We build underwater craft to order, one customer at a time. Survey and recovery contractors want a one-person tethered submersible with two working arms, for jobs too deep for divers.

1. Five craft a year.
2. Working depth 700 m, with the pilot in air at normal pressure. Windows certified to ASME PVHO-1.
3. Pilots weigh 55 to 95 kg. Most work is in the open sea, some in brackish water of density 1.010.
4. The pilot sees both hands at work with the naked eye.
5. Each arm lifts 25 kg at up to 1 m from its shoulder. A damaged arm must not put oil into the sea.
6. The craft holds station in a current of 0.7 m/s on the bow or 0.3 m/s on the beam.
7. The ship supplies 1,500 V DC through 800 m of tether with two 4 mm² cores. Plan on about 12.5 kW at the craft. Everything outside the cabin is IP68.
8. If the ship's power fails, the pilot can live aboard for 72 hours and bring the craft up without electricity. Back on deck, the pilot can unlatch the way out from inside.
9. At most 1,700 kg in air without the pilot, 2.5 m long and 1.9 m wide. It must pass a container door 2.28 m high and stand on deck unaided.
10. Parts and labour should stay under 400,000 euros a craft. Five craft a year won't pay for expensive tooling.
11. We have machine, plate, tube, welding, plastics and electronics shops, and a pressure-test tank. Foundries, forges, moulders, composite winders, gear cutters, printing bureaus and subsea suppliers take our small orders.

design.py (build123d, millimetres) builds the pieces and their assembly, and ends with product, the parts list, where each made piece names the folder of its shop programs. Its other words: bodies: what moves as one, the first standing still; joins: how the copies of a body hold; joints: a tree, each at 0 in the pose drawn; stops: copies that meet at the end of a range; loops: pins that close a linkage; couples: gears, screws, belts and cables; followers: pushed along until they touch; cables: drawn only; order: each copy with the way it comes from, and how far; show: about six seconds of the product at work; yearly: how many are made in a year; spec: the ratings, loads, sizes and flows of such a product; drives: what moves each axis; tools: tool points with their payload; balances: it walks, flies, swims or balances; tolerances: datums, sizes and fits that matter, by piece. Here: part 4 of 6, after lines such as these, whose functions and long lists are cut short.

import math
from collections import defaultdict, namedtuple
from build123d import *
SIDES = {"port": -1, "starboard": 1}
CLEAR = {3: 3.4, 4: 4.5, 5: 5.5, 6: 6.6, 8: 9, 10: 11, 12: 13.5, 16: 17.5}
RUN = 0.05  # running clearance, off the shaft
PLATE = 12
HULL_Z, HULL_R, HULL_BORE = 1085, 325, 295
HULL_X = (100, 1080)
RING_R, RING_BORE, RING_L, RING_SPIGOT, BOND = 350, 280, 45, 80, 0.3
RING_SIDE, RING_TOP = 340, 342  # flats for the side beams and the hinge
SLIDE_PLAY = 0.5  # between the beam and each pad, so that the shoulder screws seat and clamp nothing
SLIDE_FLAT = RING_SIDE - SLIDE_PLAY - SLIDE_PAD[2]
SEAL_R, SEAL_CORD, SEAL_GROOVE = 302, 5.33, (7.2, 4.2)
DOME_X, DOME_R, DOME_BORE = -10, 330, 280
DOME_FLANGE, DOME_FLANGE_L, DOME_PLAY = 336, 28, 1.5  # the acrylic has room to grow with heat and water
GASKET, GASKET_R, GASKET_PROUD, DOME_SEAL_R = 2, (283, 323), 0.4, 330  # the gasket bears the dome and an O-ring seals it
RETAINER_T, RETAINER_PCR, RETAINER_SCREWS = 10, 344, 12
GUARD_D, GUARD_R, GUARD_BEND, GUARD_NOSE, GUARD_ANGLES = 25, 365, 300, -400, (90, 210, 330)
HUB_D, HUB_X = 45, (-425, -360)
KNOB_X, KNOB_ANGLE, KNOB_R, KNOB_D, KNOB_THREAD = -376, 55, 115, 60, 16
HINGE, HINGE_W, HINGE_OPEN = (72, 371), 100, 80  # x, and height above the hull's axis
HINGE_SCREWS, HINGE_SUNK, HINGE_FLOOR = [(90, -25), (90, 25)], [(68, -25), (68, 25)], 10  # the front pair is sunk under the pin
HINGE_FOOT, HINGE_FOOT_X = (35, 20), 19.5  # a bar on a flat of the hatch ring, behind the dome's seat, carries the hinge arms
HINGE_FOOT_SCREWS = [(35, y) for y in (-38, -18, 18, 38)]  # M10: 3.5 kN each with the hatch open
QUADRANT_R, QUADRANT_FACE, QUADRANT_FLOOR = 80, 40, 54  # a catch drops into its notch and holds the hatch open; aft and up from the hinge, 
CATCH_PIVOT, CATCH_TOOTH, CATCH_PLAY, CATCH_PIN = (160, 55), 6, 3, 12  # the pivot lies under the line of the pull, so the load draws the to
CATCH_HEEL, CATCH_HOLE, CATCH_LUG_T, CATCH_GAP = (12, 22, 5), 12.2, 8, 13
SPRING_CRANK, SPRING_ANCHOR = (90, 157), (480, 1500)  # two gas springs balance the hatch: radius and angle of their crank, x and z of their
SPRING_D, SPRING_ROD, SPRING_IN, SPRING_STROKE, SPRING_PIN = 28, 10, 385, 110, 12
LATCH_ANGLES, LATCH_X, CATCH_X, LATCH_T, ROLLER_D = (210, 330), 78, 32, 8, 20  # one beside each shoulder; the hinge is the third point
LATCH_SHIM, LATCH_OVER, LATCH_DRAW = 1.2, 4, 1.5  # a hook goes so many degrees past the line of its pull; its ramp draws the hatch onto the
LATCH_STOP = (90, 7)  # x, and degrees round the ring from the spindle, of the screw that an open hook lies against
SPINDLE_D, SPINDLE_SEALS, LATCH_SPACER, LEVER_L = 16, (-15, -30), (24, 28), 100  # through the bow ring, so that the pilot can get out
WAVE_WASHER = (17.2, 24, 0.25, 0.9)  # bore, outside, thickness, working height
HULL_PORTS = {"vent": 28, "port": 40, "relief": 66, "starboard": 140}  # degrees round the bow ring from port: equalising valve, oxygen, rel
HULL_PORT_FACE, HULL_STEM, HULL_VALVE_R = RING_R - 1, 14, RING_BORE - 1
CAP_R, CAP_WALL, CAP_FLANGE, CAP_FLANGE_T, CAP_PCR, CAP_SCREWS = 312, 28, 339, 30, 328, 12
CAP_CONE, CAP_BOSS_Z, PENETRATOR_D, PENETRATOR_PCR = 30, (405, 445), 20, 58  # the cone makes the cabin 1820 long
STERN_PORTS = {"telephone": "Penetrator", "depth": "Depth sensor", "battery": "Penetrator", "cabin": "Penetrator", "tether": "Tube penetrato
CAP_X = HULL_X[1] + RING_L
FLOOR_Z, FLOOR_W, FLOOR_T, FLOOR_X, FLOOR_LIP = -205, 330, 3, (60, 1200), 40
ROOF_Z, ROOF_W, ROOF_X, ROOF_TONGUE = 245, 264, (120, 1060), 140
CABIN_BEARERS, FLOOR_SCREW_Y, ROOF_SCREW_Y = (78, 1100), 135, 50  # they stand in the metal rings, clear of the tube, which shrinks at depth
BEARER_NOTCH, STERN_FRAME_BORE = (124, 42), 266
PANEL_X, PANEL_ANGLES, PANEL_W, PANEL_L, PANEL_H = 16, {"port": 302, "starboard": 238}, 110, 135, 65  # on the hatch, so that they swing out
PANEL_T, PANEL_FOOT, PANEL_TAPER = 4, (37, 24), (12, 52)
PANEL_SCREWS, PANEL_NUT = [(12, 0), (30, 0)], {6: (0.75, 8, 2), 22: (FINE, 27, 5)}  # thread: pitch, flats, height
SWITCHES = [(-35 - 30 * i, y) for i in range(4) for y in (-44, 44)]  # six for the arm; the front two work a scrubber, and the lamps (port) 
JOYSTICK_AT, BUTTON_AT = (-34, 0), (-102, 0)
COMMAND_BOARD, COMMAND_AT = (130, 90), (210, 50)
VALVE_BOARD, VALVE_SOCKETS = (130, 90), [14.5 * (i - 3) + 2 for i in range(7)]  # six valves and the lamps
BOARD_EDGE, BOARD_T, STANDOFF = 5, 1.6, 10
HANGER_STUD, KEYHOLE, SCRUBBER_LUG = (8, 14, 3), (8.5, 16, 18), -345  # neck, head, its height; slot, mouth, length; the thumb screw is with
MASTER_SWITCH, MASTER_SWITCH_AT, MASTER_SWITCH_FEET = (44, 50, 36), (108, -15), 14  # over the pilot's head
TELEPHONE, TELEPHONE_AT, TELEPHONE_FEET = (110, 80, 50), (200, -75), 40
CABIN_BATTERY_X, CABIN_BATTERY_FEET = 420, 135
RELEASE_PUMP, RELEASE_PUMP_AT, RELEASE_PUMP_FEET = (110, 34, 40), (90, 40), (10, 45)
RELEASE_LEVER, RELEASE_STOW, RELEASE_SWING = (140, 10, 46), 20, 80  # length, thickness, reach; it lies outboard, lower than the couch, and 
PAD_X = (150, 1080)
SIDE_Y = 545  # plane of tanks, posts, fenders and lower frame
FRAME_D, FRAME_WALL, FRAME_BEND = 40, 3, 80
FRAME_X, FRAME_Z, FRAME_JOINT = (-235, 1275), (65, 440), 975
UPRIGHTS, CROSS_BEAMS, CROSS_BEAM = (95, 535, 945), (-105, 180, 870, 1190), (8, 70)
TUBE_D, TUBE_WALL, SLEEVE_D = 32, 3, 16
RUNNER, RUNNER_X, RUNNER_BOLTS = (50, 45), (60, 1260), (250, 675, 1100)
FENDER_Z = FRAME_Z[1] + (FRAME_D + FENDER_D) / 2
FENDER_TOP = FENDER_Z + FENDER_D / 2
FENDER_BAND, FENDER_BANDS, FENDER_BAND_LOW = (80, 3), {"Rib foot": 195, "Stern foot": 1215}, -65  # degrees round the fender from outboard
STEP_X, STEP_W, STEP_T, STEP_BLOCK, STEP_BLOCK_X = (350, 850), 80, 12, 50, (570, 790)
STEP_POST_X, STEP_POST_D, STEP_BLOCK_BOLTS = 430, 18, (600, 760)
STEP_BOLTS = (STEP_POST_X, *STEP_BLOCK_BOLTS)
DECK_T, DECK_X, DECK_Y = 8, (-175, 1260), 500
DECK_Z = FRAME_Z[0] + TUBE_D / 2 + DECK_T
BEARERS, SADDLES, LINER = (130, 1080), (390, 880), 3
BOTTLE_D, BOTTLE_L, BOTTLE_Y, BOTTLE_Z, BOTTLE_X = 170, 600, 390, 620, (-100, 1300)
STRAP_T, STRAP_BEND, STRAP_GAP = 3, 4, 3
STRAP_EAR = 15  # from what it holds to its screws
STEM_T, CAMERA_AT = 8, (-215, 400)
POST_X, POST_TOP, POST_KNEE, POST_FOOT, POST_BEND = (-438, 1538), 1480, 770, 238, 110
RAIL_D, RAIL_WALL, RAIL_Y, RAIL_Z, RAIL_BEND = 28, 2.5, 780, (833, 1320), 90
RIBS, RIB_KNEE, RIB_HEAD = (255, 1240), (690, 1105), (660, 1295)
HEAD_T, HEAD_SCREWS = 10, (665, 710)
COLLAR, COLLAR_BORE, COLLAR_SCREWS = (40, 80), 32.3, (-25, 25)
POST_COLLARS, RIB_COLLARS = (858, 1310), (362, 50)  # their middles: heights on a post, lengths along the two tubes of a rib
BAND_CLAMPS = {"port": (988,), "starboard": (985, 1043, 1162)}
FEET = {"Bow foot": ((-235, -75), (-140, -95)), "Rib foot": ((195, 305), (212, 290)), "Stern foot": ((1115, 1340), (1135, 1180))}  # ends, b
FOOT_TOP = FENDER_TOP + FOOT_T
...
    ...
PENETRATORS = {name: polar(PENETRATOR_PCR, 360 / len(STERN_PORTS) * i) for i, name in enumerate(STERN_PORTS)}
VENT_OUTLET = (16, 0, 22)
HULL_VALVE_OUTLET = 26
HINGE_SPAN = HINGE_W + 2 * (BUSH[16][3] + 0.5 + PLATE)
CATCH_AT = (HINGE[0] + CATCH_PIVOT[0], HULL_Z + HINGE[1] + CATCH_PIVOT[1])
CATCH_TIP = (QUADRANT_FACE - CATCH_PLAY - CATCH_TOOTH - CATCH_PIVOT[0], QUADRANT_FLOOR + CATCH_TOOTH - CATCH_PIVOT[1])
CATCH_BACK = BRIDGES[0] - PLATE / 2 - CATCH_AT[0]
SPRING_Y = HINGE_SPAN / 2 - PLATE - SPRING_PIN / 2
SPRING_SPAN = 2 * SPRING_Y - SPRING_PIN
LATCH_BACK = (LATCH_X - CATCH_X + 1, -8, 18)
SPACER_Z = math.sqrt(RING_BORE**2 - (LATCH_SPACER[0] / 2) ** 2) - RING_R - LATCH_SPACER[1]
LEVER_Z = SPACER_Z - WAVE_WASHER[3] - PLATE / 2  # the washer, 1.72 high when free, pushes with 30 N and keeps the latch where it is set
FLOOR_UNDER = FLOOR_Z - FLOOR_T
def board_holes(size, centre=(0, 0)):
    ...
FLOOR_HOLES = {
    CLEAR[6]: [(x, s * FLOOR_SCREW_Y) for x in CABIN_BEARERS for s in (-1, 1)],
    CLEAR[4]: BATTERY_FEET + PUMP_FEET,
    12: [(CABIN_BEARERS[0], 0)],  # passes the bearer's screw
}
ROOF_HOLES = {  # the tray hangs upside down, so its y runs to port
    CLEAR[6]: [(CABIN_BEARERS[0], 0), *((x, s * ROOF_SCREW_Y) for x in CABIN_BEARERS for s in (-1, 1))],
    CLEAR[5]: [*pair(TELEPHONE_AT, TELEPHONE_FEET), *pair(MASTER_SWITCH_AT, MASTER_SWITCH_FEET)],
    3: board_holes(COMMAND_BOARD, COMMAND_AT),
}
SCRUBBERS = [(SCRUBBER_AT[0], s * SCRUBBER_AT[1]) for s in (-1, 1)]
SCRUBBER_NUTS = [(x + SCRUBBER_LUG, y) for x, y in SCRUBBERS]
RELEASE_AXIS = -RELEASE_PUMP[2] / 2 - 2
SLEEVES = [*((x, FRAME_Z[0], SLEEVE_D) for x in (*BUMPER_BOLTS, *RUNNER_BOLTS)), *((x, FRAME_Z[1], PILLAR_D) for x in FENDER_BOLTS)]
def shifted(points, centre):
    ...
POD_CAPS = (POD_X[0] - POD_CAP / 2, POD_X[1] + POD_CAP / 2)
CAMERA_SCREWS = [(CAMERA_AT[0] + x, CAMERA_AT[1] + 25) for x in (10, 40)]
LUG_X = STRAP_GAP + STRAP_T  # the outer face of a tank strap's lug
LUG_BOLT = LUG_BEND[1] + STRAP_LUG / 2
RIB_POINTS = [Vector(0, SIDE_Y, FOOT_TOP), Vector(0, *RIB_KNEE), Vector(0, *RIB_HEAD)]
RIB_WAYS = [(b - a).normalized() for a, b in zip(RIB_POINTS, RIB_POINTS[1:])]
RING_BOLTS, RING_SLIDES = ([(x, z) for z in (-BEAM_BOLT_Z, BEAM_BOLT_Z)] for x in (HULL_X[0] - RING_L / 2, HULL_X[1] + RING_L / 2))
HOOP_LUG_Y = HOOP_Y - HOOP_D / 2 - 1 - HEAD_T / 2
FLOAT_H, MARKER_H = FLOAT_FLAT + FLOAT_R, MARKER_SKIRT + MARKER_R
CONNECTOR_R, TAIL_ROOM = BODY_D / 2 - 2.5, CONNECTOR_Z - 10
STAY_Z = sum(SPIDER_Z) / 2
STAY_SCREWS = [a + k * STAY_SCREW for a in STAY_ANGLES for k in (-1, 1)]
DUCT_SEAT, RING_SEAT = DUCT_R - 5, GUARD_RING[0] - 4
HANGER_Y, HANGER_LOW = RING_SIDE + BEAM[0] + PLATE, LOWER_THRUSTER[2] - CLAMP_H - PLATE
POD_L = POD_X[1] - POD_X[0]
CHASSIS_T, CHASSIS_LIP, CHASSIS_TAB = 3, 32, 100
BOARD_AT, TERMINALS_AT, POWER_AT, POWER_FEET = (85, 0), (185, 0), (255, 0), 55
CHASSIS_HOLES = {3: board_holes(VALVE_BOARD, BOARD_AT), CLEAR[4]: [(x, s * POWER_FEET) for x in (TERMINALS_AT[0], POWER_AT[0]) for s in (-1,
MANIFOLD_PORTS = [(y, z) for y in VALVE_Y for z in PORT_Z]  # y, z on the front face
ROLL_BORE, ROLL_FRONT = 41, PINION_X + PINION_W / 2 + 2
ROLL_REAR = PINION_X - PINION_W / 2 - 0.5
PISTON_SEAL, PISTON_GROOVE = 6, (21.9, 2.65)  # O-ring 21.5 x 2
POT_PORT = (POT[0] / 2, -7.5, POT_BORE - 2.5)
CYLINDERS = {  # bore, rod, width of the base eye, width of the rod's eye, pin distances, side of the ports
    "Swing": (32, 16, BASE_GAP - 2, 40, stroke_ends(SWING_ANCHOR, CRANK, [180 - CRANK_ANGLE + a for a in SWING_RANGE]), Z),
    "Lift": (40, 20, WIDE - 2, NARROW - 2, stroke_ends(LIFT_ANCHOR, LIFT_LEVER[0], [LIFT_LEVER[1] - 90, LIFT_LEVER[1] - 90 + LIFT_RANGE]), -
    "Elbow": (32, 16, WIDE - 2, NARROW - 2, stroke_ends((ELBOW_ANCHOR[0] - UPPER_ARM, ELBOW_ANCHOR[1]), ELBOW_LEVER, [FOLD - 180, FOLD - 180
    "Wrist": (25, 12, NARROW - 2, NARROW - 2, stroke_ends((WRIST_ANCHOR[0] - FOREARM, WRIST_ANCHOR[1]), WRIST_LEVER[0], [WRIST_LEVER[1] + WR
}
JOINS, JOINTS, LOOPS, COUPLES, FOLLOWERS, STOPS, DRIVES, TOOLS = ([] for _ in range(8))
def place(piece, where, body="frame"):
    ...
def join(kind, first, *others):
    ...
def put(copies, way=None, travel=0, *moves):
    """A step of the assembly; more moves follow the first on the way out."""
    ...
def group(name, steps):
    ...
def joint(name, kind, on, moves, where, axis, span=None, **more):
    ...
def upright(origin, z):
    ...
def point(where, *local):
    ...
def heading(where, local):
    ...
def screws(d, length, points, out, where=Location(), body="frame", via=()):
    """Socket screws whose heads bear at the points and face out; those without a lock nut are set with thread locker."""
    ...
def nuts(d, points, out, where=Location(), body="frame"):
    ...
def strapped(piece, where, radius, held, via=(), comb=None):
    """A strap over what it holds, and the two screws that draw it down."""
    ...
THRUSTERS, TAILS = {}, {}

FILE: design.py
def thruster(name, where, duct=None, socket=270, beside=None):
    """Builds one thruster on the bench and clamps it to its bracket; under another one, it comes in from beside. Duct and socket are turned by so many degrees."""
    aft, up, rotor, ducted = heading(where, Z), heading(where, Y), f"{name} propeller", duct is not None
    clocked, shrouded = where * Rot(0, 0, socket), where * Rot(0, 0, duct or 0)
    fixed = lambda piece, z=0: place(piece, where * Pos(0, 0, z))
    turning = lambda piece, local=Location(): place(piece, where * local, rotor)
    nose, carrier, stator, driver = map(fixed, ("Thruster nose", "Bearing carrier", "Stator", "Thruster driver"))
    housing, tail, spider = place("Thruster housing", clocked), place("Thruster tail", clocked), place("Spider", shrouded)
    shaft, magnets, propeller = map(turning, ("Thruster shaft", "Rotor", "Propeller"))
    seals = [place("Shaft seal", where * at((0, 0, SEAL_WEB[1] + 7), -Z)), fixed("Shaft seal", SEAL_WEB[0] - 7)]  # one lip keeps grit out, the other the oil in
    front = [fixed("Thrust bearing outer", FRONT_BEARING_Z), turning("Thrust bearing inner", Pos(0, 0, FRONT_BEARING_Z))]
    rear = [fixed("Tail bearing outer", REAR_BEARING_Z), turning("Tail bearing inner", Pos(0, 0, REAR_BEARING_Z))]
    pin = turning("Drive pin", at((-12, 0, DRIVE_PIN_Z), X))
    join("press", nose, *seals, front[0], spider)
    join("press", carrier, housing)
    join("press", shaft, front[1], rear[1], pin)
    join("glue", housing, stator)
    join("glue", shaft, magnets)
    join("glue", tail, driver)
    spindle = [put(shaft), put(front, aft, 70), put(turning("Shaft circlip", Pos(0, 0, FRONT_BEARING_Z + 16)), aft, 55)]
    steps = [put(nose), put(seals[0], aft, 15), put(seals[1], -aft, 80), group(f"{name} shaft", spindle), put(f"@{name} shaft", -aft, 110),
             put(fixed("Bore circlip", FRONT_BEARING_Z - BORE_CLIP[2]), -aft, 170), put(magnets, -aft, 125),
             put(fixed("Housing seal", BODY_Z[1] - 3.2), -aft, 150), group(f"{name} motor", [put(housing), put(stator, aft, 140)]), put(f"@{name} motor", -aft, 150),
             put(rear, -aft, 40), group(f"{name} carrier", [put(carrier), put(fixed("Bearing spring", REAR_BEARING_Z - BEARING_SPRING[3]), aft, 15)]), put(f"@{name} carrier", -aft, 40),
             group(f"{name} tail", [put(tail), put(place("Connector", clocked * at((CONNECTOR_R, 0, CONNECTOR_Z), X)), heading(clocked, X), 20), put(driver, aft, 50), put(fixed("Housing seal", BODY_Z[0] + TAIL_SEAL), aft, 25)]),
             put(f"@{name} tail", -aft, 25), *[screws(4, 8, [(*polar(BODY_D / 2, angle), BODY_Z[0] + TAIL_SCREW)], Vector(*polar(1, angle)), clocked) for angle in TAIL_SCREWS],
             put(place("Oil plug", where * at((0, 0, TAIL_Z), -Z)), -aft, 12), put(spider, aft, 60), put(pin, heading(where, X), 30), put(propeller, aft, 35),
             screws(5, 25, [(0, 0, PROP_L / 2 + 5)], Z, where, rotor), put(place("Duct" if ducted else "Guard ring", shrouded), aft, 100)]
    for angle in STAY_SCREWS if ducted else STAY_SCREWS[::2]:
        steps.append(screws(4, 22 if ducted else 14, [(*polar(DUCT_SEAT if ducted else RING_SEAT, angle), STAY_Z)], Vector(*polar(1, angle)), shrouded))
    if ducted:
        pad = shrouded * at((0, -DUCT_R - 1, 0), -Y, X)
        steps += [put(place("Duct cover", pad), heading(pad, Z), 10), put([place("Cover screw", pad * Pos(*p, DUCT_COVER[2])) for p in COVER_SCREWS], heading(pad, Z), 14)]
    joint(rotor, "hinge", "frame", rotor, where.position, aft)
    DRIVES.append({"joint": rotor, "by": [stator, magnets], "rated": 5.4, "peak": 8, "speed": 9600})  # 1 kW at 1,600 rpm, 235 N of thrust
    THRUSTERS[name], TAILS[name] = where, clocked
    return [put(fixed("Thruster saddle", CLAMP_Z), up, 20), screws(6, 25, [(s * CLAMP_SCREW, -CLAMP_H - PLATE, CLAMP_Z) for s in (-1, 1)], -Y, where),
            group(name, steps), put(f"@{name}", up, 40, beside * 100 + X * 400) if beside else put(f"@{name}", up, 170),
            *strapped("Thruster strap", where * Pos(0, 0, CLAMP_Z), CLAMP_D / 2, housing, [up * 50, beside * 400] if beside else ())]


LAMPS = {}


def lamp(name, base, out, aim):
    """A yoke screwed on at base, and the lamp that it holds."""
    aim, centre = Vector(aim).normalized(), Vector(base) + out * YOKE_L
    trunnion = out.cross(aim).normalized()
    yoke, where = at(centre, trunnion.cross(out), trunnion), at(centre, aim, trunnion)
    body, reflector = place("Lamp body", where), place("Lamp reflector", where)
    join("glue", body, reflector)
    LAMPS[name] = where
    steps = [put(body), put(reflector, aim, 80), put(place("Lamp seal", where * Pos(0, 0, LAMP_FACE - 1.15)), aim, 10), put(place("Lamp glass", where), aim, 20),
             put(place("Lamp bezel", where), aim, 35), put(place("Lamp socket", where * at((0, 0, LAMP_BACK), -Z)), -aim, 15)]
    return [put(place("Lamp yoke", yoke), out, 20), screws(10, 16, [(0, YOKE_T - YOKE_L, 0)], Y, yoke), group(name, steps), put(f"@{name}", out, 100),
            *[put(place("Wing knob", yoke * at((s * (LAMP_D / 2 + YOKE_T), 0, 0), X * s)), trunnion * s, 20) for s in (-1, 1)]]


def lower_frame():
    """TIG-welded in a jig, then painted."""
    sides, steps = {}, []
    for name, s in SIDES.items():
        fore, aft = (place(piece, Pos(0, s * SIDE_Y, 0)) for piece in ("Fore loop", "Aft loop"))
        uprights = [place("Upright", Pos(x, s * SIDE_Y, FRAME_Z[0])) for x in UPRIGHTS]
        join("weld", fore, aft, *uprights)
        sides[name] = lambda x, fore=fore, aft=aft: fore if x < FRAME_JOINT else aft
        sleeves = [place("Frame sleeve" if d == SLEEVE_D else "Frame pillar", Pos(x, s * SIDE_Y, z)) for x, z, d in SLEEVES]
        for (x, _, _), sleeve in zip(SLEEVES, sleeves):
            join("weld", sides[name](x), sleeve)
        steps.append(group(f"{name} side", [put(fore), *[put(u, X, 920) for u in uprights], put(aft, X, 40), put(sleeves, Z, 45)]))
    deck = place("Deck", Pos(0, 0, DECK_Z - DECK_T))
    lugs = [place(piece, at((x, y + s * (RELEASE_GAP + PLATE) / 2, DECK_Z), -Y, X)) for x, y in (TETHER_AT, WEIGHT_AT) for piece, s in (("Tether lug", -1), ("Release lug", 1))]
    beams = {x: place("Cross beam", upright((x, 0, 0), X)) for x in CROSS_BEAMS}
    plates = {x: place("Bearer" if x in BEARERS else "Saddle", upright((x, 0, 0), X)) for x in BEARERS + SADDLES}
    stem = place("Stem plate", at((0, 0, 0), -Y, X))
    for x, copy in (beams | plates).items():
        join("weld", copy, *(side(x) for side in sides.values()))
    join("weld", deck, *beams.values(), *lugs)
    join("weld", stem, plates[BEARERS[0]])
    steps += [put("@port side"), put([*beams.values(), *plates.values()], Y, 40), put("@starboard side", Y, 40), put(deck, X, 1500), put(lugs, Z, 100, X * 400), put(stem, -X, 400)]
    for s in SIDES.values():
        steps += [put(place("Runner", Pos(0, s * SIDE_Y, 0)), -Z, 20), *keel_bolts(s, RUNNER_BOLTS)]
    return steps


def keel_bolts(s, stations):
    return [screws(10, 75, [(x, s * SIDE_Y, BUMPER_LOW - BUMPER_T) for x in stations], -Z), nuts(10, [(x, s * SIDE_Y, FRAME_Z[0] + FRAME_D / 2) for x in stations], Z)]


def pod(name, s, unit):
    """An oil-filled pod that feeds one side's thrusters and lamps, with the board for that side's arm."""
    ends = [upright((x, s * POD_Y, DECK_Z + POD_H), way) for x, way in zip(POD_X, (X, -X))]
    shelf = Pos(POD_X[0], s * POD_Y, DECK_Z + POD_H + CHASSIS_Z)
    spots = board_holes(VALVE_BOARD, BOARD_AT)
    inside = [put(place("Pod chassis", shelf), X, 20), screws(5, 12, [(CHASSIS_T, y, z - CHASSIS_Z) for y, z in CHASSIS_SCREWS], X, shelf),
              put([place("Standoff", shelf * Pos(*p)) for p in spots], Z, 8), put(place("Valve board", shelf * Pos(*BOARD_AT, STANDOFF)), Z, 10),
              screws(3, 6, [(*p, STANDOFF + BOARD_T) for p in spots], Z, shelf),
              put([place(piece, shelf * Pos(*p) * Rot(0, 0, 90)) for piece, p in (("Fuse rail", TERMINALS_AT), (unit, POWER_AT))], Z, 20),
              screws(4, 12, [(*p, 3) for p in CHASSIS_HOLES[CLEAR[4]]], Z, shelf), nuts(4, [(*p, -CHASSIS_T) for p in CHASSIS_HOLES[CLEAR[4]]], -Z, shelf)]
    caps = [place("Pod cap", end) for end in ends]
    probe = place("Leak probe", ends[0] * Pos(*LEAK_PROBE_AT))
    join("glue", caps[0], probe)
    seals = [put(place("Pod seal", end * Pos(0, 0, -1.15)), heading(end, Z), 10) for end in ends]
    glands = [put([place(piece, end * at((*p, -POD_CAP), -Z)) for piece, points in (("Cable gland", POD_GLANDS), (middle, [(0, 0)]), ("Oil plug", POD_PLUGS)) for p in points], heading(end, -Z), 15)
              for end, middle in zip(ends, ("Power gland", "Power gland" if s > 0 else "Blank plug"))]
    tube = place("Pod tube", ends[0])
    steps = [put(caps[0]), seals[0], glands[0], put(probe, X, 15), *inside, put(tube, X, POD_L + 10), group(f"{name} pod lid", [put(caps[1]), seals[1], glands[1]]), put(f"@{name} pod lid", X, 20),
             *[screws(6, 40, [(*polar(POD_PCR, a), -POD_CAP) for a in POD_SCREWS], -Z, end) for end in ends]]
    if s < 0:
        band, worm = (place(piece, at((POD_BAND_X, s * POD_Y, DECK_Z + POD_H), X, Z - Y * 1.5)) for piece in ("Pod band", "Pod band worm"))
        join("clamp", tube, band)
        steps += [{"put": [band], "in_place": "opened"}, put(worm, -Y, 10)]
    return [group(f"{name} pod", steps), put(f"@{name} pod", -X, 750), screws(8, 20, [(x, s * POD_Y + y, DECK_Z - DECK_T) for x in POD_CAPS for y in (-POD_FOOT, POD_FOOT)], -Z)]


def deck_blocks():
    return [put([place(piece, Location()) for piece in DECK_BLOCK_SCREWS], Y, 215, -X * 1000), screws(8, 25, [(*p, DECK_Z - DECK_T) for p in sum(DECK_BLOCK_SCREWS.values(), [])], -Z)]


def both_hands(piece):
    """A block on each side of the craft."""
    return [place(piece, where) for where in (Location(), Pos(sum(BLOCKS[piece][0]), 0, 0) * Rot(0, 0, 180))]


def bay_blocks():
    """Cut to fit between the bulkheads and beside the stem, and threaded on two rods."""
    front, back = BLOCKS["Nose block"][0][0], BEARERS[1] + PLATE / 2
    return [put([place(piece, Location()) for piece in ("Bow block", "Middle block", "Aft block")] + both_hands("Nose block"), Z, 620),
            put([place("Block rod", at(((front + back + BLOCK_ROD_L) / 2, y, z), X)) for y, z in BLOCK_RODS], -X, BLOCK_ROD_L + 10),
            put([place("Float washer", at((front, y, z), -X)) for y, z in BLOCK_RODS], -X, 30), nuts(12, [(front - 3, y, z) for y, z in BLOCK_RODS], -X), nuts(12, [(back, y, z) for y, z in BLOCK_RODS], X)]


def brackish_blocks():
    """Only for brackish water: with the arms lowered, they slide forward off their rods."""
    front, spots = BLOCKS["Brackish block"][0][0], [(s * BRACKISH_ROD[0], BRACKISH_ROD[1]) for s in (-1, 1)]
    return [put(both_hands("Brackish block"), Z, 300), put([place("Brackish rod", at((BAYS[0][0] + 24, *p), X)) for p in spots], -X, BRACKISH_ROD_L + 10),
            put([place("Float washer", at((front, *p), -X)) for p in spots], -X, 30), nuts(12, [(front - 3, *p) for p in spots], -X)]


RELEASES = {"weight": upright((*WEIGHT_AT, DECK_Z + TETHER_H), Y), "tether": upright((*TETHER_AT, DECK_Z + TETHER_H), Y)}

EYE_PLAY = (EYE_HOLE - RELEASE_PIN + RUN) / 2
SWIVEL = RELEASES["tether"].position + X * (EYE_PLAY + TOGGLE_L)


def jettison():
    """The pilot sheds the weight or the tether by hand, with no electric power: each hangs on a pin that its own pump in the cabin draws."""
    eye = place("Eye bolt", RELEASES["weight"] * Pos(0, -EYE_PLAY, 0), "weight")
    toggle, fork = place("Tether toggle", at(SWIVEL - X * TOGGLE_L, -Y, X), "tether"), SWIVEL - Z * TOGGLE_FORK[2] / 2
    shackled = [put(toggle), put(place("Tether termination", Pos(*SWIVEL), "termination"), X, 45), put(place("Clevis screw", Pos(*fork), "tether"), Z, 62), nuts(12, [fork], -Z, body="tether")]
    steps = [group("weight", [put(place("Drop weight", Pos(*WEIGHT_AT, WEIGHT_Z), "weight")), put(eye, Z, 45)]), put("@weight", -Z, 150), group("tether", shackled), put("@tether", X, 90)]
    for (name, where), held, way, travel in zip(RELEASES.items(), (eye, toggle), (-Z, X), (150, 90)):
        pin = place("Release pin", where, f"{name} pin")
        steps.append(put([place(f"{name.capitalize()} release", where), pin], Y, 55))
        joint(f"{name} release", "slide", "frame", f"{name} pin", where.position, Y, [0, RELEASE_STROKE], holds_by="load")
        joint(name, "slide", "frame", name, where.position, way, [0, travel], holds_by=[pin, held], after={f"{name} release": RELEASE_STROKE}, comes_out=True)
    joint("tether swivel", "hinge", "tether", "termination", SWIVEL, Z, [-TOGGLE_SWING, TOGGLE_SWING], holds_by="load")
    STOPS.extend({"joint": "tether swivel", "at": s * TOGGLE_SWING, "between": ["Tether termination-1", toggle]} for s in (-1, 1))
    return steps


def deck_equipment():
    steps = [*(put(place("Anode", Pos(*p, DECK_Z)), Z, 12) for p in ANODES), *pod("port", -1, "Converter"), *pod("starboard", 1, "Contactor")]
    for name, s in SIDES.items():
        where = Pos(MANIFOLD_AT[0], s * MANIFOLD_AT[1], DECK_Z)
        bank = [put(place("Manifold", where)), put([place(piece, where * Pos(0, s * y, MANIFOLD[2])) for piece, y in zip(["Valve"] * 4 + ["Hand valve", "Jaw valve"], VALVE_Y)], Z, 60),
                put([place("Flow regulator", where * at((-MANIFOLD[0] / 2, *p), -X)) for p in MANIFOLD_PORTS], -X, 10),
                *[put(place("Gallery plug" if s == k == 1 else "Feed fitting", where * at((0, k * MANIFOLD[1] / 2, GALLERY_Z), Y * k, Z)), Y * k, 15) for k in (-1, 1)]]
        steps += [group(f"{name} valves", bank), put(f"@{name} valves", -X, 260), screws(8, 90, [(*p, MANIFOLD[2]) for p in MANIFOLD_BOLTS], Z, where)]
    steps.append(put([place("Pump rail", Pos(PUMP_AT[0] + x, PUMP_AT[1], DECK_Z)) for x, _ in PUMP_BOLTS[::2]], Z, 700))
    for piece, centre, bolts, rise, length, way in (("Pump", PUMP_AT, PUMP_BOLTS, PUMP_RAIL, 45, Z), ("Emergency battery", BATTERY_AT, BATTERY_BOLTS, 0, 16, X),
                                                    ("Main converter", SUPPLY_AT, BATTERY_BOLTS, 0, 16, X), ("Compensator", COMPENSATOR_AT, COMPENSATOR_BOLTS, 0, 16, X)):
        steps += [put(place(piece, Pos(*centre, DECK_Z + rise)), way, 700), screws(8, length, [(*p, DECK_Z + rise + DECK_T) for p in shifted(bolts, centre)], Z)]
    camera = at((CAMERA_AT[0], 0, CAMERA_AT[1]), -Y, X)
    return steps + [*jettison(), put(place("Camera", camera), -X, 160), screws(6, 16, [(x, -STEM_T / 2 - 6, z) for x, z in CAMERA_SCREWS], -Y)]


def gas_cylinders():
    steps = []
    for name, s in SIDES.items():
        for x, way, stations in ((BOTTLE_X[0], X, (BEARERS[0], SADDLES[0])), (BOTTLE_X[1], -X, (SADDLES[1], BEARERS[1]))):
            where = at((x, s * BOTTLE_Y, BOTTLE_Z), way, Z)
            bottle = place("Gas cylinder", where)
            steps += [group(bottle, [put(bottle), put(place("Cylinder valve", where * Pos(0, 0, BOTTLE_L)), way, 25)]), put(f"@{bottle}", Z, 95, Y * s * 300)]
            for station in stations:
                comb = place("Bottle comb", at((station, s * BOTTLE_Y, BOTTLE_Z + BOTTLE_D / 2 + STRAP_T), -Y, X)) if station == stations[0] else None
                steps += strapped("Bottle strap", upright((station, s * BOTTLE_Y, BOTTLE_Z), X), BOTTLE_D / 2, bottle, comb=comb)
    return steps


FLOOR, ROOF, PANELS = Pos(0, 0, HULL_Z + FLOOR_UNDER), at((0, 0, HULL_Z + ROOF_Z), -Z, X), {}


def round_hull(x, radius, angle):
    """A point at so many degrees round the hull from port."""
    y, z = polar(radius, angle)
    return Vector(x, -y, HULL_Z + z)


def outward(angle):
    return round_hull(0, 1, angle) - Z * HULL_Z


def cabin():
    """Couch and roof tray are built as one frame, which slides in from the stern and is screwed to the bow ring alone."""
    front, rear = (upright((x, 0, HULL_Z), X) for x in CABIN_BEARERS)
    tray, pad = place("Couch tray", FLOOR), place("Couch pad", FLOOR * Pos(PAD_X[0], 0, FLOOR_T))
    join("glue", tray, pad)
    couch = [put(tray), put(place("Floor bearer", front), -Z, 20), put(place("Cabin battery", FLOOR * Pos(CABIN_BATTERY_X, 0, 0)), -Z, 20)]
    for name, s in (("tether", -1), ("weight", 1)):
        where = FLOOR * Pos(RELEASE_PUMP_AT[0], s * RELEASE_PUMP_AT[1], 0)
        lever = where * at((0, 0, RELEASE_AXIS), -X, (0, *polar(s, s * RELEASE_STOW)))
        pump = [place("Release pump", where), place("Release lever", lever, f"{name} lever")]
        couch.insert(1, put(pump, -Z, 60))
        joint(f"{name} lever", "hinge", "frame", f"{name} lever", lever.position, X * s, [0, RELEASE_SWING], holds_by=pump)
    couch += [screws(4, 12, [(*p, FLOOR_T) for p in FLOOR_HOLES[CLEAR[4]]], Z, FLOOR), put(pad, Z, 45)]
    spots, units = ROOF_HOLES[3], [("Telephone", TELEPHONE_AT), ("Master switch", MASTER_SWITCH_AT)]
    ceiling, clinched = place("Roof tray", ROOF), [place("Clinch nut", ROOF * at((*p, 0), -Z)) for p in SCRUBBER_NUTS]
    join("press", ceiling, *clinched)
    roof = [put(ceiling), put(clinched, Z, 10), put([place(piece, ROOF * Pos(*p, FLOOR_T)) for piece, p in units], -Z, 45), screws(5, 12, [(*p, 0) for p in ROOF_HOLES[CLEAR[5]]], -Z, ROOF),
            put([place("Standoff", ROOF * Pos(*p, FLOOR_T)) for p in spots], -Z, 45), put(place("Command board", ROOF * Pos(*COMMAND_AT, FLOOR_T + STANDOFF)), -Z, 45),
            screws(3, 6, [(*p, FLOOR_T + STANDOFF + BOARD_T) for p in spots], Z, ROOF), put(place("Roof bearer", front), Z, 20),
            screws(6, 16, [(*p, FLOOR_T) for p in ROOF_HOLES[CLEAR[6]][1:3]], Z, ROOF)]
    steps = [*couch, put(place("Stern frame", rear), X, 120), screws(6, 16, [(*p, FLOOR_T) for p in FLOOR_HOLES[CLEAR[6]]], Z, FLOOR),
             group("roof", roof), put("@roof", -X, 60), screws(6, 16, [(*p, FLOOR_T) for p in ROOF_HOLES[CLEAR[6]][3:]], Z, ROOF)]
    return [group("couch", steps), put("@couch", X, 1150), screws(6, 45, [(CABIN_BEARERS[0], 0, -BEARER_NOTCH[1])], Z, FLOOR, via=[Z * 100, -X * 100]),
            screws(6, 50, [(CABIN_BEARERS[0], 0, FLOOR_T)], Z, ROOF, via=[-Z * 20, -X * 100])]

def scrubbers():
    """They go in and out through the hatch, with no tool."""
    return [*(put(place("Scrubber", ROOF * Pos(*p, FLOOR_T)), -X, KEYHOLE[2], -Z * 120, -X * 1100) for p in SCRUBBERS),
            put([place("Thumb screw", ROOF * Pos(*p, FLOOR_T + HANGER_STUD[2])) for p in SCRUBBER_NUTS], -Z, 100, -X * 400)]


def hull_valves():
    """Every gas passage has a hand valve on the inside of the hull."""
    steps = []
    for name, angle in HULL_PORTS.items():
        out, piece = outward(angle), {"vent": "Vent valve", "relief": "Relief valve"}.get(name, "Gas penetrator")
        steps.append(put(place(piece, at(round_hull(LATCH_X, HULL_PORT_FACE, angle), out, X)), out, 100))
        valve = at(round_hull(LATCH_X, HULL_VALVE_R, angle), -out, -X)
        if name == "vent":
            head = valve * Rot(0, 0, 180)
            valve = head * at(VENT_OUTLET, X, Z)
            steps.append(put(place("Vent head", head), -out, 20, -X * 120))
        steps.append(put(place("Hull valve", valve), heading(valve, Z), 20, -out * 60, -X * 200))
        steps.append(put(place("Oxygen set" if name in SIDES else "Intake filter", valve * at((14, 0, HULL_VALVE_OUTLET), X, Z)), heading(valve, X), 20))
    return steps


def control_panel(name, instrument):
    """Under one of the pilot's hands, in the dome."""
    angle = PANEL_ANGLES[name]
    up = -outward(angle)
    where = PANELS[name] = at(round_hull(PANEL_X, math.sqrt(RING_BORE**2 - (PANEL_FOOT[1] / 2) ** 2), angle), up, X)
    part = lambda piece, local=Location(): place(piece, where * local, "hatch")
    steps = [put(part("Control panel")), put([part(piece, Pos(*p, PANEL_H)) for piece, p in (("Joystick", JOYSTICK_AT), (instrument, BUTTON_AT))], up, 40),
             put([part("Panel nut", at((*p, PANEL_H - PANEL_T), -Z)) for p in (JOYSTICK_AT, BUTTON_AT)], -up, 40),
             put([part("Rate switch" if i < len(VALVE_Y) else "Service switch", Pos(*p, PANEL_H)) for i, p in enumerate(SWITCHES)], -up, 25), put([part("Switch nut", Pos(*p, PANEL_H)) for p in SWITCHES], up, 20)]
    return [group(f"{name} panel", steps), put(f"@{name} panel", up, 10, X * 200), screws(5, 16, [(*p, PANEL_T) for p in PANEL_SCREWS], Z, where, "hatch", [X * 60])]


def hatch():
    front = upright((DOME_X, 0, HULL_Z), -X)
    part = lambda piece, local=Location(): place(piece, front * local, "hatch")
    retainer, hub = part("Retainer"), part("Nose hub", Pos(0, 0, DOME_X - HUB_X[1]) * Rot(0, 0, KNOB_ANGLE))
    bars = [part("Guard bar", Rot(0, 0, a)) for a in GUARD_ANGLES]
    arms = [place("Hinge arm", at((HINGE[0], y, HULL_Z + HINGE[1]), -Y, X), "hatch") for y in (HINGE_SPAN / 2, PLATE - HINGE_SPAN / 2)]
    foot_, quadrant = place("Hinge foot", Pos(0, 0, HULL_Z + RING_TOP), "hatch"), place("Hatch quadrant", at((HINGE[0], 0, HULL_Z + HINGE[1]), -Y, X), "hatch")
    join("weld", foot_, *arms, quadrant)
    join("weld", retainer, *bars)
    join("weld", hub, *bars)
    stalk, nose = at((0, 0, DOME_X - KNOB_X), polar(1, KNOB_ANGLE)), Pos(0, 0, DOME_X - HUB_X[0])
    guard = [put(retainer), put(bars, -X, 20), put(hub, -X, 70)]
    ring, gasket = part("Hatch ring"), part("Dome gasket", Pos(0, 0, -DOME_FLANGE_L - GASKET))
    join("glue", ring, gasket)
    steps = [put(ring), group("hinge leaf", [put(foot_), put([*arms, quadrant], Z, 20)]), put("@hinge leaf", Z, 20),
             screws(10, 40, [(*p, HULL_Z + RING_TOP + HINGE_FOOT[1]) for p in HINGE_FOOT_SCREWS], Z, body="hatch"), put(gasket, -X, 35), put(part("Dome seal", Pos(0, 0, -DOME_FLANGE_L - SEAL_GROOVE[1] / 2)), -X, 40), put(part("Dome"), -X, 35), group("guard", guard), put("@guard", -X, 350),
             screws(6, 20, [(*p, RETAINER_T) for p in ring_of(RETAINER_PCR, RETAINER_SCREWS)], Z, front, "hatch"),
             put(part("Nose stud", nose * Pos(0, 0, 20)), -X, 25), put(part("Nose cone", nose), -X, 25),
             put(part("Knob stalk", stalk * Pos(0, 0, KNOB_R - KNOB_D / 2 + 20)), heading(front * stalk, Z), 25), put(part("Knob", stalk * Pos(0, 0, KNOB_R)), heading(front * stalk, Z), 30),
             *control_panel("port", "Stop button"), *control_panel("starboard", "Depth gauge")]
    return group("hatch", steps), arms[0]


def latch_opening():
    """Degrees that a hook turns until its back lies against the head of the stop screw."""
    (bx, by, br), stop = LATCH_BACK, (LATCH_X - LATCH_STOP[0], -(RING_R + LATCH_SHIM) * math.tan(math.radians(LATCH_STOP[1])))
    normal = math.atan2(by, bx) - math.acos((16 - br) / math.hypot(bx, by))
    return round(math.degrees(normal - math.atan2(stop[1], stop[0]) + math.acos((16 + SCREW_HEAD[8][0] / 2) / math.hypot(*stop))) - 0.1, 1)


def latch(name, angle):
    """A hook outside and a lever inside, on one sealed spindle; the hook runs on a roller. Returns the steps before and after the hatch is hung."""
    out, hand = outward(angle), 1 if angle > 270 else -1
    pivot, catch = (at(round_hull(x, RING_R, angle), out, -X) for x in (LATCH_X, CATCH_X))
    part = lambda piece, z=0: place(piece, pivot * Pos(0, 0, z), name)
    spindle, pin = place("Latch spindle", pivot * Rot(0, 0, 90), name), place("Lever pin", pivot * at((0, -15, LEVER_Z), Y), name)
    hook, lever = place("Latch hook", pivot * at((0, 0, LATCH_SHIM + LATCH_T * (hand < 0)), Z * hand, X), name), part("Latch lever", LEVER_Z)
    washer, stop = place("Wave washer", pivot * Pos(0, 0, SPACER_Z - WAVE_WASHER[3])), screws(8, 16, [round_hull(LATCH_STOP[0], RING_R, stop_angle(angle))], outward(stop_angle(angle)))
    join("weld", spindle, hook)
    join("press", pin, spindle, lever)
    joint(name, "hinge", "frame", name, pivot.position, out * -hand, [-LATCH_OVER - 0.2, latch_opening()], holds_by=[washer, lever])
    STOPS.append({"joint": name, "at": latch_opening(), "between": [hook, stop["put"][0]]})
    bench = [put(spindle), put(hook, out, 15), *[put(part("Spindle seal", z), -out, 105) for z in SPINDLE_SEALS]]
    return ([stop, put(place("Shim", pivot), out, 10), group(name, bench), put(f"@{name}", out, 125), put(place("Latch spacer", pivot * Pos(0, 0, SPACER_Z)), -out, 45), put(washer, -out, 25),
             put(lever, -out, 20), put(pin, heading(pivot, Y) * -hand, 35)],
            [put(place("Catch roller", catch * Pos(0, 0, 0.15), "hatch"), out, 15), put(place("Pivot screw", catch, "hatch"), out, 25)])


UNLATCHED = {f"latch {i + 1}": latch_opening() for i in range(len(LATCH_ANGLES))}


def hull():
    bow, stern, axis = upright((HULL_X[0] - RING_L, 0, HULL_Z), -X), upright((CAP_X, 0, HULL_Z), X), at((HINGE[0], 0, HULL_Z + HINGE[1]), -Y, X)
    tube, bow_ring, stern_ring = place("Hull tube", upright((HULL_X[0], 0, HULL_Z), X)), place("Bow ring", bow), place("Stern ring", stern)
    join("glue", tube, bow_ring, stern_ring)
    block_, bushes = place("Hinge block", axis), [place("Bush 16", axis * at((0, 0, s * HINGE_W / 2), Z * s)) for s in (-1, 1)]
    join("press", block_, *bushes)
    lid, tail = hatch()
    seal = lambda piece, face, depth: put(place(piece, face * Pos(0, 0, -depth)), heading(face, Z), 10)
    latches, catches = zip(*map(latch, UNLATCHED, LATCH_ANGLES))
    steps = [put(tube), put(bow_ring, -X, 90), put(stern_ring, X, 90), *cabin(), *sum(latches, []), *hull_valves(), seal("Main seal", stern, SEAL_GROOVE[1] / 2), put(place("Stern cap", stern), X, 120),
             screws(8, 45, [(*p, CAP_FLANGE_T) for p in ring_of(CAP_PCR, CAP_SCREWS)], Z, stern),
             put([place(STERN_PORTS[name], stern * Pos(*p, CAP_BOSS_Z[1])) for name, p in PENETRATORS.items()], X, 65), *scrubbers(),
             seal("Hatch seal", bow, SEAL_GROOVE[1] - SEAL_CORD / 2),  # it lies on the dovetail's floor and against both its walls
             put(block_, Z, 20), screws(8, 25, [(x, y, HULL_Z + RING_TOP + HINGE_FLOOR) for x, y in HINGE_SUNK], Z, via=[Z * 30]), screws(8, 60, [(x, y, HULL_Z + HINGE[1] + 16) for x, y in HINGE_SCREWS], Z),
             put(bushes[0], Y, 15), put(bushes[1], -Y, 15), lid, put("@hatch", -X, 150), put(place("Hinge pin", axis * Pos(0, 0, -HINGE_SPAN / 2), "hatch"), Y, 150),
             nuts(12, [(0, 0, HINGE_SPAN / 2 + 0.3)], Z, axis, "hatch"), *sum(catches, [])]
    # Unlatched, the hatch rises on its springs until the catch drops in; its guard lifts the hoop out of the way
    joint("hatch", "hinge", "frame", "hatch", axis.position, Y, [0, HINGE_OPEN], holds_by=["Hatch catch-1", "Hatch quadrant-1"], after=UNLATCHED)
    STOPS.append({"joint": "hatch", "at": HINGE_OPEN, "between": [tail, bow_ring]})
    liners = [place("Saddle liner", upright((x, 0, HULL_Z), X) * Rot(0, 0, 200)) for x in SADDLES]
    for i, liner in enumerate(liners, 1):
        join("glue", liner, f"Saddle-{i}")
    return [put(liners, Z, 300), group("hull", steps), put("@hull", Z, 400)]


def hatch_spring(name, s):
    """Returns the steps on the top frame, and the one that hooks it to the hatch."""
    x, z = polar(*SPRING_CRANK)
    base, pin = Vector(SPRING_ANCHOR[0], s * SPRING_Y, SPRING_ANCHOR[1]), Vector(HINGE[0] + x, s * SPRING_Y, HULL_Z + HINGE[1] + z)
    tube, rod, way, drawn = f"{name} spring tube", f"{name} spring rod", (pin - base).normalized(), (pin - base).length - SPRING_IN
    unit_ = [place("Spring tube", at(base, Y, way), tube), place("Spring rod", at(pin, Y, way), rod)]
    joint(tube, "hinge", "frame", tube, base, Y)
    joint(rod, "slide", tube, rod, pin, way, [round(-drawn, 1), round(SPRING_STROKE - drawn, 1)])
    LOOPS.append({"between": [rod, "hatch"], "at": tuple(pin), "axis": tuple(Y)})
    return ([put(unit_, way, 260), put(place("Hoop screw", at(base - Y * s * SPRING_PIN / 2, Y * s)), Y * s, 35)],
            put(place("Hoop screw", at(pin + Y * s * SPRING_PIN / 2, Y * -s), "hatch"), Y * -s, 30, Z * 60))


def hatch_catch(bridge):
    """It lies on the quadrant's rim by its own weight, and falls into the notch as the hatch comes fully open."""
    slope = lambda x, y: math.degrees(math.atan2(y, x))
    reach, base = math.hypot(*CATCH_TIP), math.hypot(*CATCH_PIVOT)
    rim = math.degrees(math.acos((reach**2 + base**2 - (QUADRANT_R + CATCH_TOOTH) ** 2) / (2 * reach * base)))
    lifted = rim + slope(*CATCH_TIP) - 180 - slope(*CATCH_PIVOT)
    raised = slope(*CATCH_HEEL[:2]) - math.degrees(math.acos((CATCH_BACK - CATCH_HEEL[2]) / math.hypot(*CATCH_HEEL[:2])))
    pivot, span = at((CATCH_AT[0], 0, CATCH_AT[1]), -Y, X), [round(-lifted, 1), round(raised - lifted - 0.1, 1)]
    lugs = [place("Catch lug", pivot * Pos(0, 0, s * (CATCH_GAP + CATCH_LUG_T) / 2)) for s in (-1, 1)]
    catch, pin = place("Hatch catch", pivot * Rot(0, 0, -lifted), "hatch catch"), place("Catch pin", pivot * Pos(0, 0, -15))
    join("weld", bridge, *lugs)
    join("press", pin, *lugs)
    joint("hatch catch", "hinge", "frame", "hatch catch", pivot.position, Y, span, holds_by="hand", after=UNLATCHED | {"hatch": HINGE_OPEN})
    STOPS.append({"joint": "hatch catch", "at": span[1], "between": [catch, bridge]})
    FOLLOWERS.append({"joint": "hatch catch", "between": [catch, "Hatch quadrant-1"], "toward": -1})
    return [put(lugs, -X, 20), put(catch, -X, 40), put(pin, Y, 35)]


def fender(s):
    """It drops over the frame's pillars; the step is the pilot's way up."""
    return [put(place("Fender", Pos(0, s * SIDE_Y, FENDER_Z)), Z, 90, Y * s * 200), put([place(piece, Pos(x, s * SIDE_Y, FENDER_TOP)) for piece, x in (("Step block", 0), ("Step post", STEP_POST_X))], Y * s, 80),
            screws(10, 140, [(x, s * SIDE_Y, FRAME_Z[1] - FRAME_D / 2) for x in STEP_BOLTS], -Z), put(place("Step", Pos(0, s * SIDE_Y, FENDER_TOP + STEP_BLOCK)), Y * s, 100),
            screws(10, 30, [(x, s * SIDE_Y, FENDER_TOP + STEP_BLOCK + STEP_T) for x in STEP_BOLTS], Z)]


def side_beam(name, s):
    """A beam with its brackets and four thrusters; it is bolted to the bow ring, and slides on the stern ring between two pads."""
    flat = lambda z: at((0, 0, z), Z * s, X)
    on_side = lambda p: Vector(p[0], s * p[1], p[2])
    beam, hanger = place("Side beam", Pos(0, s * BEAM_Y, HULL_Z)), place("Hanger", at((0, s * (HANGER_Y - PLATE / 2), 0), -Y, X))
    bow, upper, lower = (place(piece, flat(z)) for piece, z in (("Bow bracket", BEAM_UNDER - PLATE / 2), ("Upper bracket", BEAM_TOP + PLATE / 2), ("Lower bracket", HANGER_LOW + PLATE / 2)))
    canted = place("Canted bracket", at((CANTED_THRUSTER[0] - CLAMP_H - PLATE / 2, 0, 0), X * s, Y * s))
    join("weld", beam, bow, upper, canted)
    join("weld", hanger, lower)
    down, anode = on_side((0, *polar(1, CANT - 90))), upright(on_side((CANTED_THRUSTER[0] - CLAMP_H - PLATE, *ANODE_PLATE_AT)), -X)
    steps = [put(beam), put(bow, -Z, 20), put(upper, Z, 20), put(canted, Y * s, 20), group(f"{name} hanger", [put(hanger), put(lower, Y * s, 20)]), put(f"@{name} hanger", Y * s, 20),
             screws(8, 25, [on_side((x, HANGER_Y, z)) for x, z in HANGER_BOLTS], Y * s), put(place("Anode plate", anode), -X, 10), screws(5, 12, [(*p, ANODE_PLATE[2]) for p in ANODE_SCREWS], Z, anode),
             *thruster(f"{name} canted", at(on_side(CANTED_THRUSTER), down, X.cross(down)), duct=0, socket=90),
             *thruster(f"{name} bow", upright(on_side(BOW_THRUSTER), on_side((*polar(1, TOE), 0))), duct=90 * s),
             *thruster(f"{name} upper", upright(on_side(UPPER_THRUSTER), X)),
             *thruster(f"{name} lower", upright(on_side(LOWER_THRUSTER), on_side((*polar(1, -TOE), 0))), beside=Y * s)]
    struts = [place("Strut", at((x, 0, 0), Z, X * s)) for x in STRUTS]
    pads = [put(place("Slide pad", upright(on_side((RING_SLIDES[0][0], y, HULL_Z)), Y * s)), Y * s, 20) for y in (SLIDE_FLAT, RING_SIDE + BEAM[0] + SLIDE_PLAY)]
    return [*fender(s), pads[0], group(f"{name} beam", steps), put(f"@{name} beam", Y * s, 300), screws(12, 50, [(x, s * (RING_SIDE + BEAM[0]), HULL_Z + z) for x, z in RING_BOLTS], Y * s),
            pads[1], put([place("Clevis screw", at(on_side((x, SLIDE_FLAT, HULL_Z + z)), Y * s)) for x, z in RING_SLIDES], Y * s, 62), put(struts, Y * s, 450),
            screws(10, 130, [(x, s * BEAM_Y, BEAM_TOP) for x in STRUTS], Z), screws(10, 140, [(x, s * SIDE_Y, FRAME_Z[1] - FRAME_D / 2) for x in STRUTS], -Z)]


def tank_band(where, tank):
    """Two halves, screwed to the cradle and drawn together on top of the tank."""
    steps = []
    for half in (where, where * Rot(0, 180, 0)):
        band = place("Tank strap", half)
        join("clamp", band, tank)
        steps += [put(band, Z, TANK_R + 12), screws(6, 16, [(TANK_R + STRAP_EAR, -STRAP_BEND, 0)], Y, half)]
    return steps + [screws(6, 20, [(-LUG_X, LUG_BOLT, 0)], -X, where), nuts(6, [(LUG_X, LUG_BOLT, 0)], X, where)]


def top_frame():
    """Two bridges and a spine, welded; the crane lifts by them, and they carry tanks, floats, hoop, the hatch's springs and the cross thrusters."""
    bridges = [place("Bridge", upright((x, 0, 0), X)) for x in BRIDGES]
    spine, shelf = place("Spine", at((0, 0, 0), -Y, X)), place("Float shelf", Pos(0, 0, SHELF_Z - PLATE))
    lugs = [place("Hoop lug", at((0, s * HOOP_LUG_Y, 0), -Y, X)) for s in SIDES.values()]
    anchor, holder = place("Spring anchor", at((SPRING_ANCHOR[0], -SPRING_SPAN / 2, SPRING_ANCHOR[1]), Y)), place("Transducer lug", Pos(0, 0, TRANSDUCER_AT[2] - PLATE))
    join("weld", spine, *bridges, shelf, anchor)
    join("weld", bridges[0], *lugs, holder)
    steps = [put(spine), put(anchor, Y, 50), put(bridges[0], -X, 20), put(bridges[1], X, 20), put(shelf, Z, 20), put(lugs, X, 20), put(holder, -X, 20)]
    later = [put(place("Transducer", Pos(*TRANSDUCER_AT)), Z, 15)]
    for name, bridge, x, s, socket in zip(("bow cross", "stern cross"), bridges, BRIDGES, (1, -1), (180, 270)):
        axis = Vector(x + PLATE / 2 + CROSS_OFFSET, s * CROSS_Y, CROSS_Z)
        posts = [place("Bridge post", Pos(x, k * BEAM_Y, BEAM_TOP)) for k in SIDES.values()]
        plate = place("Cross bracket", at(axis + Y * s * CLAMP_Z - Z * (CLAMP_H + PLATE / 2), Z, -X))
        join("weld", bridge, *posts, plate)
        steps += [put(posts, -Z, 20), put(plate, X, 20)]
        later += thruster(name, upright(axis, Y * s), socket=socket)
    springs, hooked = zip(*map(hatch_spring, SIDES, SIDES.values()))
    pivot = Pos(HOOP_X[1], 0, HOOP_Z)
    hoop, buffers = place("Hoop", pivot, "hoop"), [place("Buffer", at((BUFFER_X, s * HOOP_Y, HOOP_Z), X), "hoop") for s in SIDES.values()]
    join("glue", hoop, *buffers)
    steps += hatch_catch(bridges[0]) + sum(springs, [])
    for name, s in SIDES.items():
        tank = place("Tank", Pos(TANK_X, s * SIDE_Y, TANK_Z))
        cradles = [upright((x - CRADLE_AHEAD, s * SIDE_Y, TANK_Z), X) for x in BRIDGES]
        for where in cradles:
            steps += [put([place("Cradle stay", where * Pos(*p, PLATE / 2)) for p in CRADLE_STAYS], -Z, 60), screws(10, 30, [(*p, CRADLE_AHEAD + PLATE / 2) for p in CRADLE_STAYS], Z, where),
                      put(place("Tank cradle", where), -Z, 200), screws(10, 30, [(*p, -PLATE / 2) for p in CRADLE_STAYS], -Z, where)]
        steps += [group(f"{name} tank", [put(tank), {"put": [place("Tank foam", Pos(TANK_X, s * SIDE_Y, TANK_Z))], "in_place": "poured"}]), put(f"@{name} tank", -X, 1900)]
        for where in cradles:
            steps += tank_band(where, tank)
    steps += [group("hoop", [put(hoop), put(buffers, X, 560)]), put("@hoop", Z, 100),
              *[put(place("Hoop screw", at((HOOP_X[1], s * (HOOP_Y - HOOP_D / 2), HOOP_Z), Y * -s), "hoop"), Y * -s, 35, Z * 100) for s in SIDES.values()],
              put(both_hands("Top block"), -Z, 500), *[screws(10, 30, [(x + way.X * PLATE / 2, s * y, z) for y, z in TOP_BLOCK_SCREWS for s in (-1, 1)], way) for x, way in zip(BRIDGES, (-X, X))]]
    for piece, centre, height in (("Float", (FLOAT_X, 0), FLOAT_H), ("Marker", MARKER_AT, MARKER_H)):
        where = Pos(*centre, SHELF_Z)
        steps += [put(place(f"{piece} rod", where * Pos(0, 0, TIE_ROD[piece] - PLATE)), Z, 20), group(piece, [put(place(piece, where)), {"put": [place(f"{piece} foam", where)], "in_place": "poured"}]),
                  put(f"@{piece}", Z, height + 30), put(place("Float washer", where * Pos(0, 0, height - WELL_DEPTH)), Z, 30), nuts(12, [(0, 0, height - WELL_DEPTH + 3)], Z, where)]
    run, rise, arm = FLOAT_X - HOOP_X[1], SHELF_Z + FLOAT_FLAT - HOOP_Z, HOOP_X[1] - HOOP_X[0] + HOOP_BOW - 0.4
    rest = math.atan2(rise, run) + math.acos((arm**2 + run**2 + rise**2 - (FLOAT_R + BEAD + HOOP_D / 2) ** 2) / (2 * arm * math.hypot(run, rise)))
    joint("hoop", "hinge", "frame", "hoop", pivot.position, Y, [0, round(180 - math.degrees(rest), 2)], holds_by="hand")
    FOLLOWERS.append({"joint": "hoop", "between": [hoop, "Guard bar-1"], "toward": -1})
    return [group("top frame", steps + later), put("@top frame", Z, 320), *[screws(10, 130, [(x, s * BEAM_Y, BEAM_UNDER) for x in BRIDGES], -Z, via=[Y * s * 500]) for s in SIDES.values()], *hooked]


TIE_ROD = {"Float": 490, "Marker": 200}
AIMS = {"port": (-0.68, -0.73, -0.03), "starboard": (-0.72, -0.5, -0.45)}


def collared(tube, seats, travel):
    """A tube with its collars, which slide on along their Z; their screws point along X."""
    collars, steps = [place("Collar", where) for where in seats], [put(tube)]
    join("weld", tube, *collars)
    for collar, where in zip(collars, seats):
        steps += [put(collar, heading(where, Z), travel), screws(6, 8, [(TUBE_D / 2 + 8, 0, z) for z in COLLAR_SCREWS], X, where)]
    return group(tube, steps), collars


def side_cage(name, s):
    """Posts, ribs and rails, TIG-welded; bolted to the lower frame and to the bridges."""
    out = Y * s
    feet = {piece: place(piece, Pos(0, s * SIDE_Y, FENDER_TOP)) for piece in FEET}
    posts = [place("Post", at((x, s * SIDE_Y, 0), Z, way)) for x, way in zip(POST_X, (X, -X))]
    discs = [place("Tank disc", at(Vector(x, s * SIDE_Y, TANK_Z) + way * TUBE_D / 2, way)) for x, way in zip(POST_X, (X, -X))]
    plugs = [place("Tube plug", Pos(x, s * SIDE_Y, POST_TOP)) for x in POST_X]
    rails = [place("Rail", at((0, 0, z), Z * s, X)) for z in RAIL_Z]
    arm, lug = place("Lamp arm", at((POST_X[0], s * SIDE_Y, LAMP_ARM_Z), out, Z)), place("Lamp lug", at((0, s * (SIDE_Y - (TUBE_D + LAMP_LUG_T) / 2), 0), -Y, X))
    steps = []
    for x, way, post, disc, plug, base in zip(POST_X, (-X, X), posts, discs, plugs, ("Bow foot", "Stern foot")):
        bench, collars = collared(post, [at((x, s * SIDE_Y, z), Z, way) for z in POST_COLLARS], 700)
        steps.append(bench)
        for collar, rail in zip(collars, rails):
            join("weld", collar, rail)
        join("weld", post, disc, feet[base])
        join("press", post, plug)
    join("weld", posts[0], arm, lug)
    steps += [put(rails[0]), put(f"@{posts[0]}", -X - out, 30), put(f"@{posts[1]}", X - out, 30), put(rails[1], Z, 200), put([feet["Bow foot"], feet["Stern foot"]], -Z, 20), put(discs, -out, 60), put(arm, out, 20), put(lug, -out, 20)]
    for x, base in zip(RIBS, ("Rib foot", "Stern foot")):
        station = at((x, 0, 0), Z, X * s)
        lower, upper = (place(piece, station * at(start, way, X)) for piece, start, way in zip(("Lower rib", "Upper rib"), RIB_POINTS, RIB_WAYS))
        stub, head = place("Rail stub", station * Pos(0, 0, RAIL_Z[0])), place("Rib head", at((x, 0, 0), X * s, out))
        join("weld", lower, feet[base], upper, stub)
        join("weld", head, upper, rails[1])
        join("weld", stub, rails[0])
        steps += [collared(tube, [station * at(start + way * length, way, X * -s)], 270)[0] for tube, start, way, length in zip((lower, upper), RIB_POINTS, RIB_WAYS, RIB_COLLARS)]
        steps += [put([stub, head], -out, 30), put(f"@{lower}", -out, 30), put(f"@{upper}", X, 60)]
    bands = [place("Fender band", upright((x, s * SIDE_Y, FENDER_Z), X * s) * Rot(0, 0, FENDER_BAND_LOW)) for x in FENDER_BANDS.values()]
    for base, band in zip(FENDER_BANDS, bands):
        join("weld", feet[base], band)
    steps += [put(feet["Rib foot"], -Z, 20), put(bands, -Z, 20)]
    if s < 0:
        holder, where, piece, way = place("Beacon lug", Pos(*BEACON_AT, RAIL_Z[1] + RAIL_D / 2)), Pos(*BEACON_AT, RAIL_Z[1] + RAIL_D / 2 + PLATE), "Beacon", Z
        join("weld", holder, rails[1])
    else:
        holder, where, piece, way = place("Sounder lug", Pos(*SOUNDER_AT)), at(SOUNDER_AT, -Z), "Sounder", -Z
        join("weld", holder, posts[0])
    clamps, worms = ([place(part, at((POST_X[0], s * SIDE_Y, z), Z, -X)) for z in BAND_CLAMPS[name]] for part in ("Band clamp", "Clamp worm"))
    join("clamp", posts[0], *clamps)
    steps += [put(holder, out, 60), put(plugs, Z, 20), {"put": clamps, "in_place": "opened"}, put(worms, -X, 10)]
    bolts = [x for _, stations in FEET.values() for x in stations]
    return [group(f"{name} cage", steps), put(f"@{name} cage", out, 400),
            *[screws(10, 20, [(x + way.X * HEAD_T / 2, s * y, RAIL_Z[1]) for y in HEAD_SCREWS], way, via=[way * 30, -Z * 50, out * 200]) for x, way in zip(RIBS, (-X, X))],
            screws(10, 140, [(x, s * SIDE_Y, FOOT_TOP) for x in bolts], Z), nuts(10, [(x, s * SIDE_Y, FRAME_Z[1] - FRAME_D / 2) for x in bolts], -Z), put(place(piece, where), way, 15),
            *lamp(f"{name} upper lamp", (POST_X[0], s * (SIDE_Y + LAMP_ARM_L), LAMP_ARM_Z), out, AIMS[name]),
            *lamp(f"{name} lower lamp", (LAMP_LUG_AT[0], s * (SIDE_Y - TUBE_D / 2 - LAMP_LUG_T), LAMP_LUG_AT[1]), -out, (-0.72, -0.35 * s, -0.6))]


def bumper(name, s):
    low, high = (place("Bumper plate", at((0, 0, z - BUMPER_T / 2), Z * s, X)) for z in (BUMPER_LOW, BUMPER_TOP))
    spots = [(x, s * y) for x, y in BUMPER_POSTS + BUMPER_RODS]
    posts = [place("Bumper post" if i < len(BUMPER_POSTS) else "Bumper rod", Pos(*p, BUMPER_LOW)) for i, p in enumerate(spots)]
    return [put(low, -Z, 50), *keel_bolts(s, BUMPER_BOLTS), put(posts, Z, 700), screws(8, 40, [(*p, BUMPER_LOW - BUMPER_T) for p in spots], -Z),
            put(high, Y * s - X, 300), screws(8, 40, [(*p, BUMPER_TOP) for p in spots], Z)]


ARMS, FITTINGS = {}, defaultdict(list)


def hose_fitting(where, body):
    FITTINGS[body].append(where)
    return place("Hose fitting", where, body)


def cylinder(arm_name, name, frames, bodies, base, pin, axis):
    """A cylinder between a pin on one link and a pin on the next."""
    barrel_body, rod_body, way = f"{arm_name} {name.lower()} barrel", f"{arm_name} {name.lower()} rod", (pin - base).normalized()
    frames[barrel_body] = at(base, axis, way)
    copies = [place(f"{name} barrel", frames[barrel_body], barrel_body), place(f"{name} rod", at(pin, axis, way), rod_body)]
    joint(barrel_body, "hinge", bodies[0], barrel_body, base, axis)
    joint(rod_body, "slide", barrel_body, rod_body, pin, way, [round(end - (pin - base).length + spare, 1) for end, spare in zip(CYLINDERS[name][4], (-1, 1))])
    LOOPS.append({"between": [rod_body, bodies[1]], "at": tuple(pin), "axis": tuple(axis)})
    return copies


RACK_TRAVEL = math.radians(ROLL_RANGE / 2) * MODULE * TEETH / 2

def wrist_unit(name, hand):
    """The roll drive: a double piston cut as a rack turns the pinion that carries the hand."""
    wrist, turning, sliding, along, up = f"{name} wrist", f"{name} hand", f"{name} roll rack", heading(hand, X), heading(hand, Y)
    case, bush = place("Roll block", hand, wrist), place("Bush 25", hand * at((ROLL_FRONT, 0, 0), -X), wrist)
    bearing, pinion = place("Roll bearing", hand * at((ROLL_REAR, 0, 0), X), wrist), place("Pinion", hand * at((0, 0, 0), X, Z), turning)
    line = hand * at((PINION_X, 0, RACK_Z), Y, -Z)
    rack = place("Rack", line, sliding)
    join("press", case, bush, bearing)
    steps, pots = [put(case), put(bush, -along, 80), put(rack, up, 100), put(pinion, -along, 110), put(bearing, -along, 45)], []
    for k in (1, -1):
        end = hand * at((PINION_X, k * ROLL_H / 2, RACK_Z), Y * k, X * -k)
        pots.append(place("Roll cylinder", end, wrist))
        steps += [put(place("Piston seal", line * Pos(0, 0, k * (RACK_L / 2 - PISTON_SEAL)), sliding), up * k, 15), put(pots[-1], up * k, 50),
                  screws(6, 90, [(*p, POT[2]) for p in POT_SCREWS], Z, end, wrist), put(hose_fitting(end * at(POT_PORT, X), wrist), along * -k, 10)]
    joint(f"{name} roll", "hinge", wrist, turning, point(hand, PINION_X, 0, 0), along, [-ROLL_RANGE / 2, ROLL_RANGE / 2])
    joint(sliding, "slide", wrist, sliding, line.position, -up, [-RACK_TRAVEL, RACK_TRAVEL])
    COUPLES.append({"follows": f"{name} roll", "drive": sliding, "ratio": ROLL_RANGE / 2 / RACK_TRAVEL, "between": [pinion, rack]})
    DRIVES.append({"joint": sliding, "by": [pots[0], rack], "rated": 2400, "peak": 2700, "speed": 14})  # 55 bar: 42 N m and 45 degrees a second at the hand
    return steps, case, pinion


JAW_STROKE = HORN[0] * (math.cos(math.radians(HORN[1])) - math.cos(math.radians(HORN[1] + JAW_RANGE)))
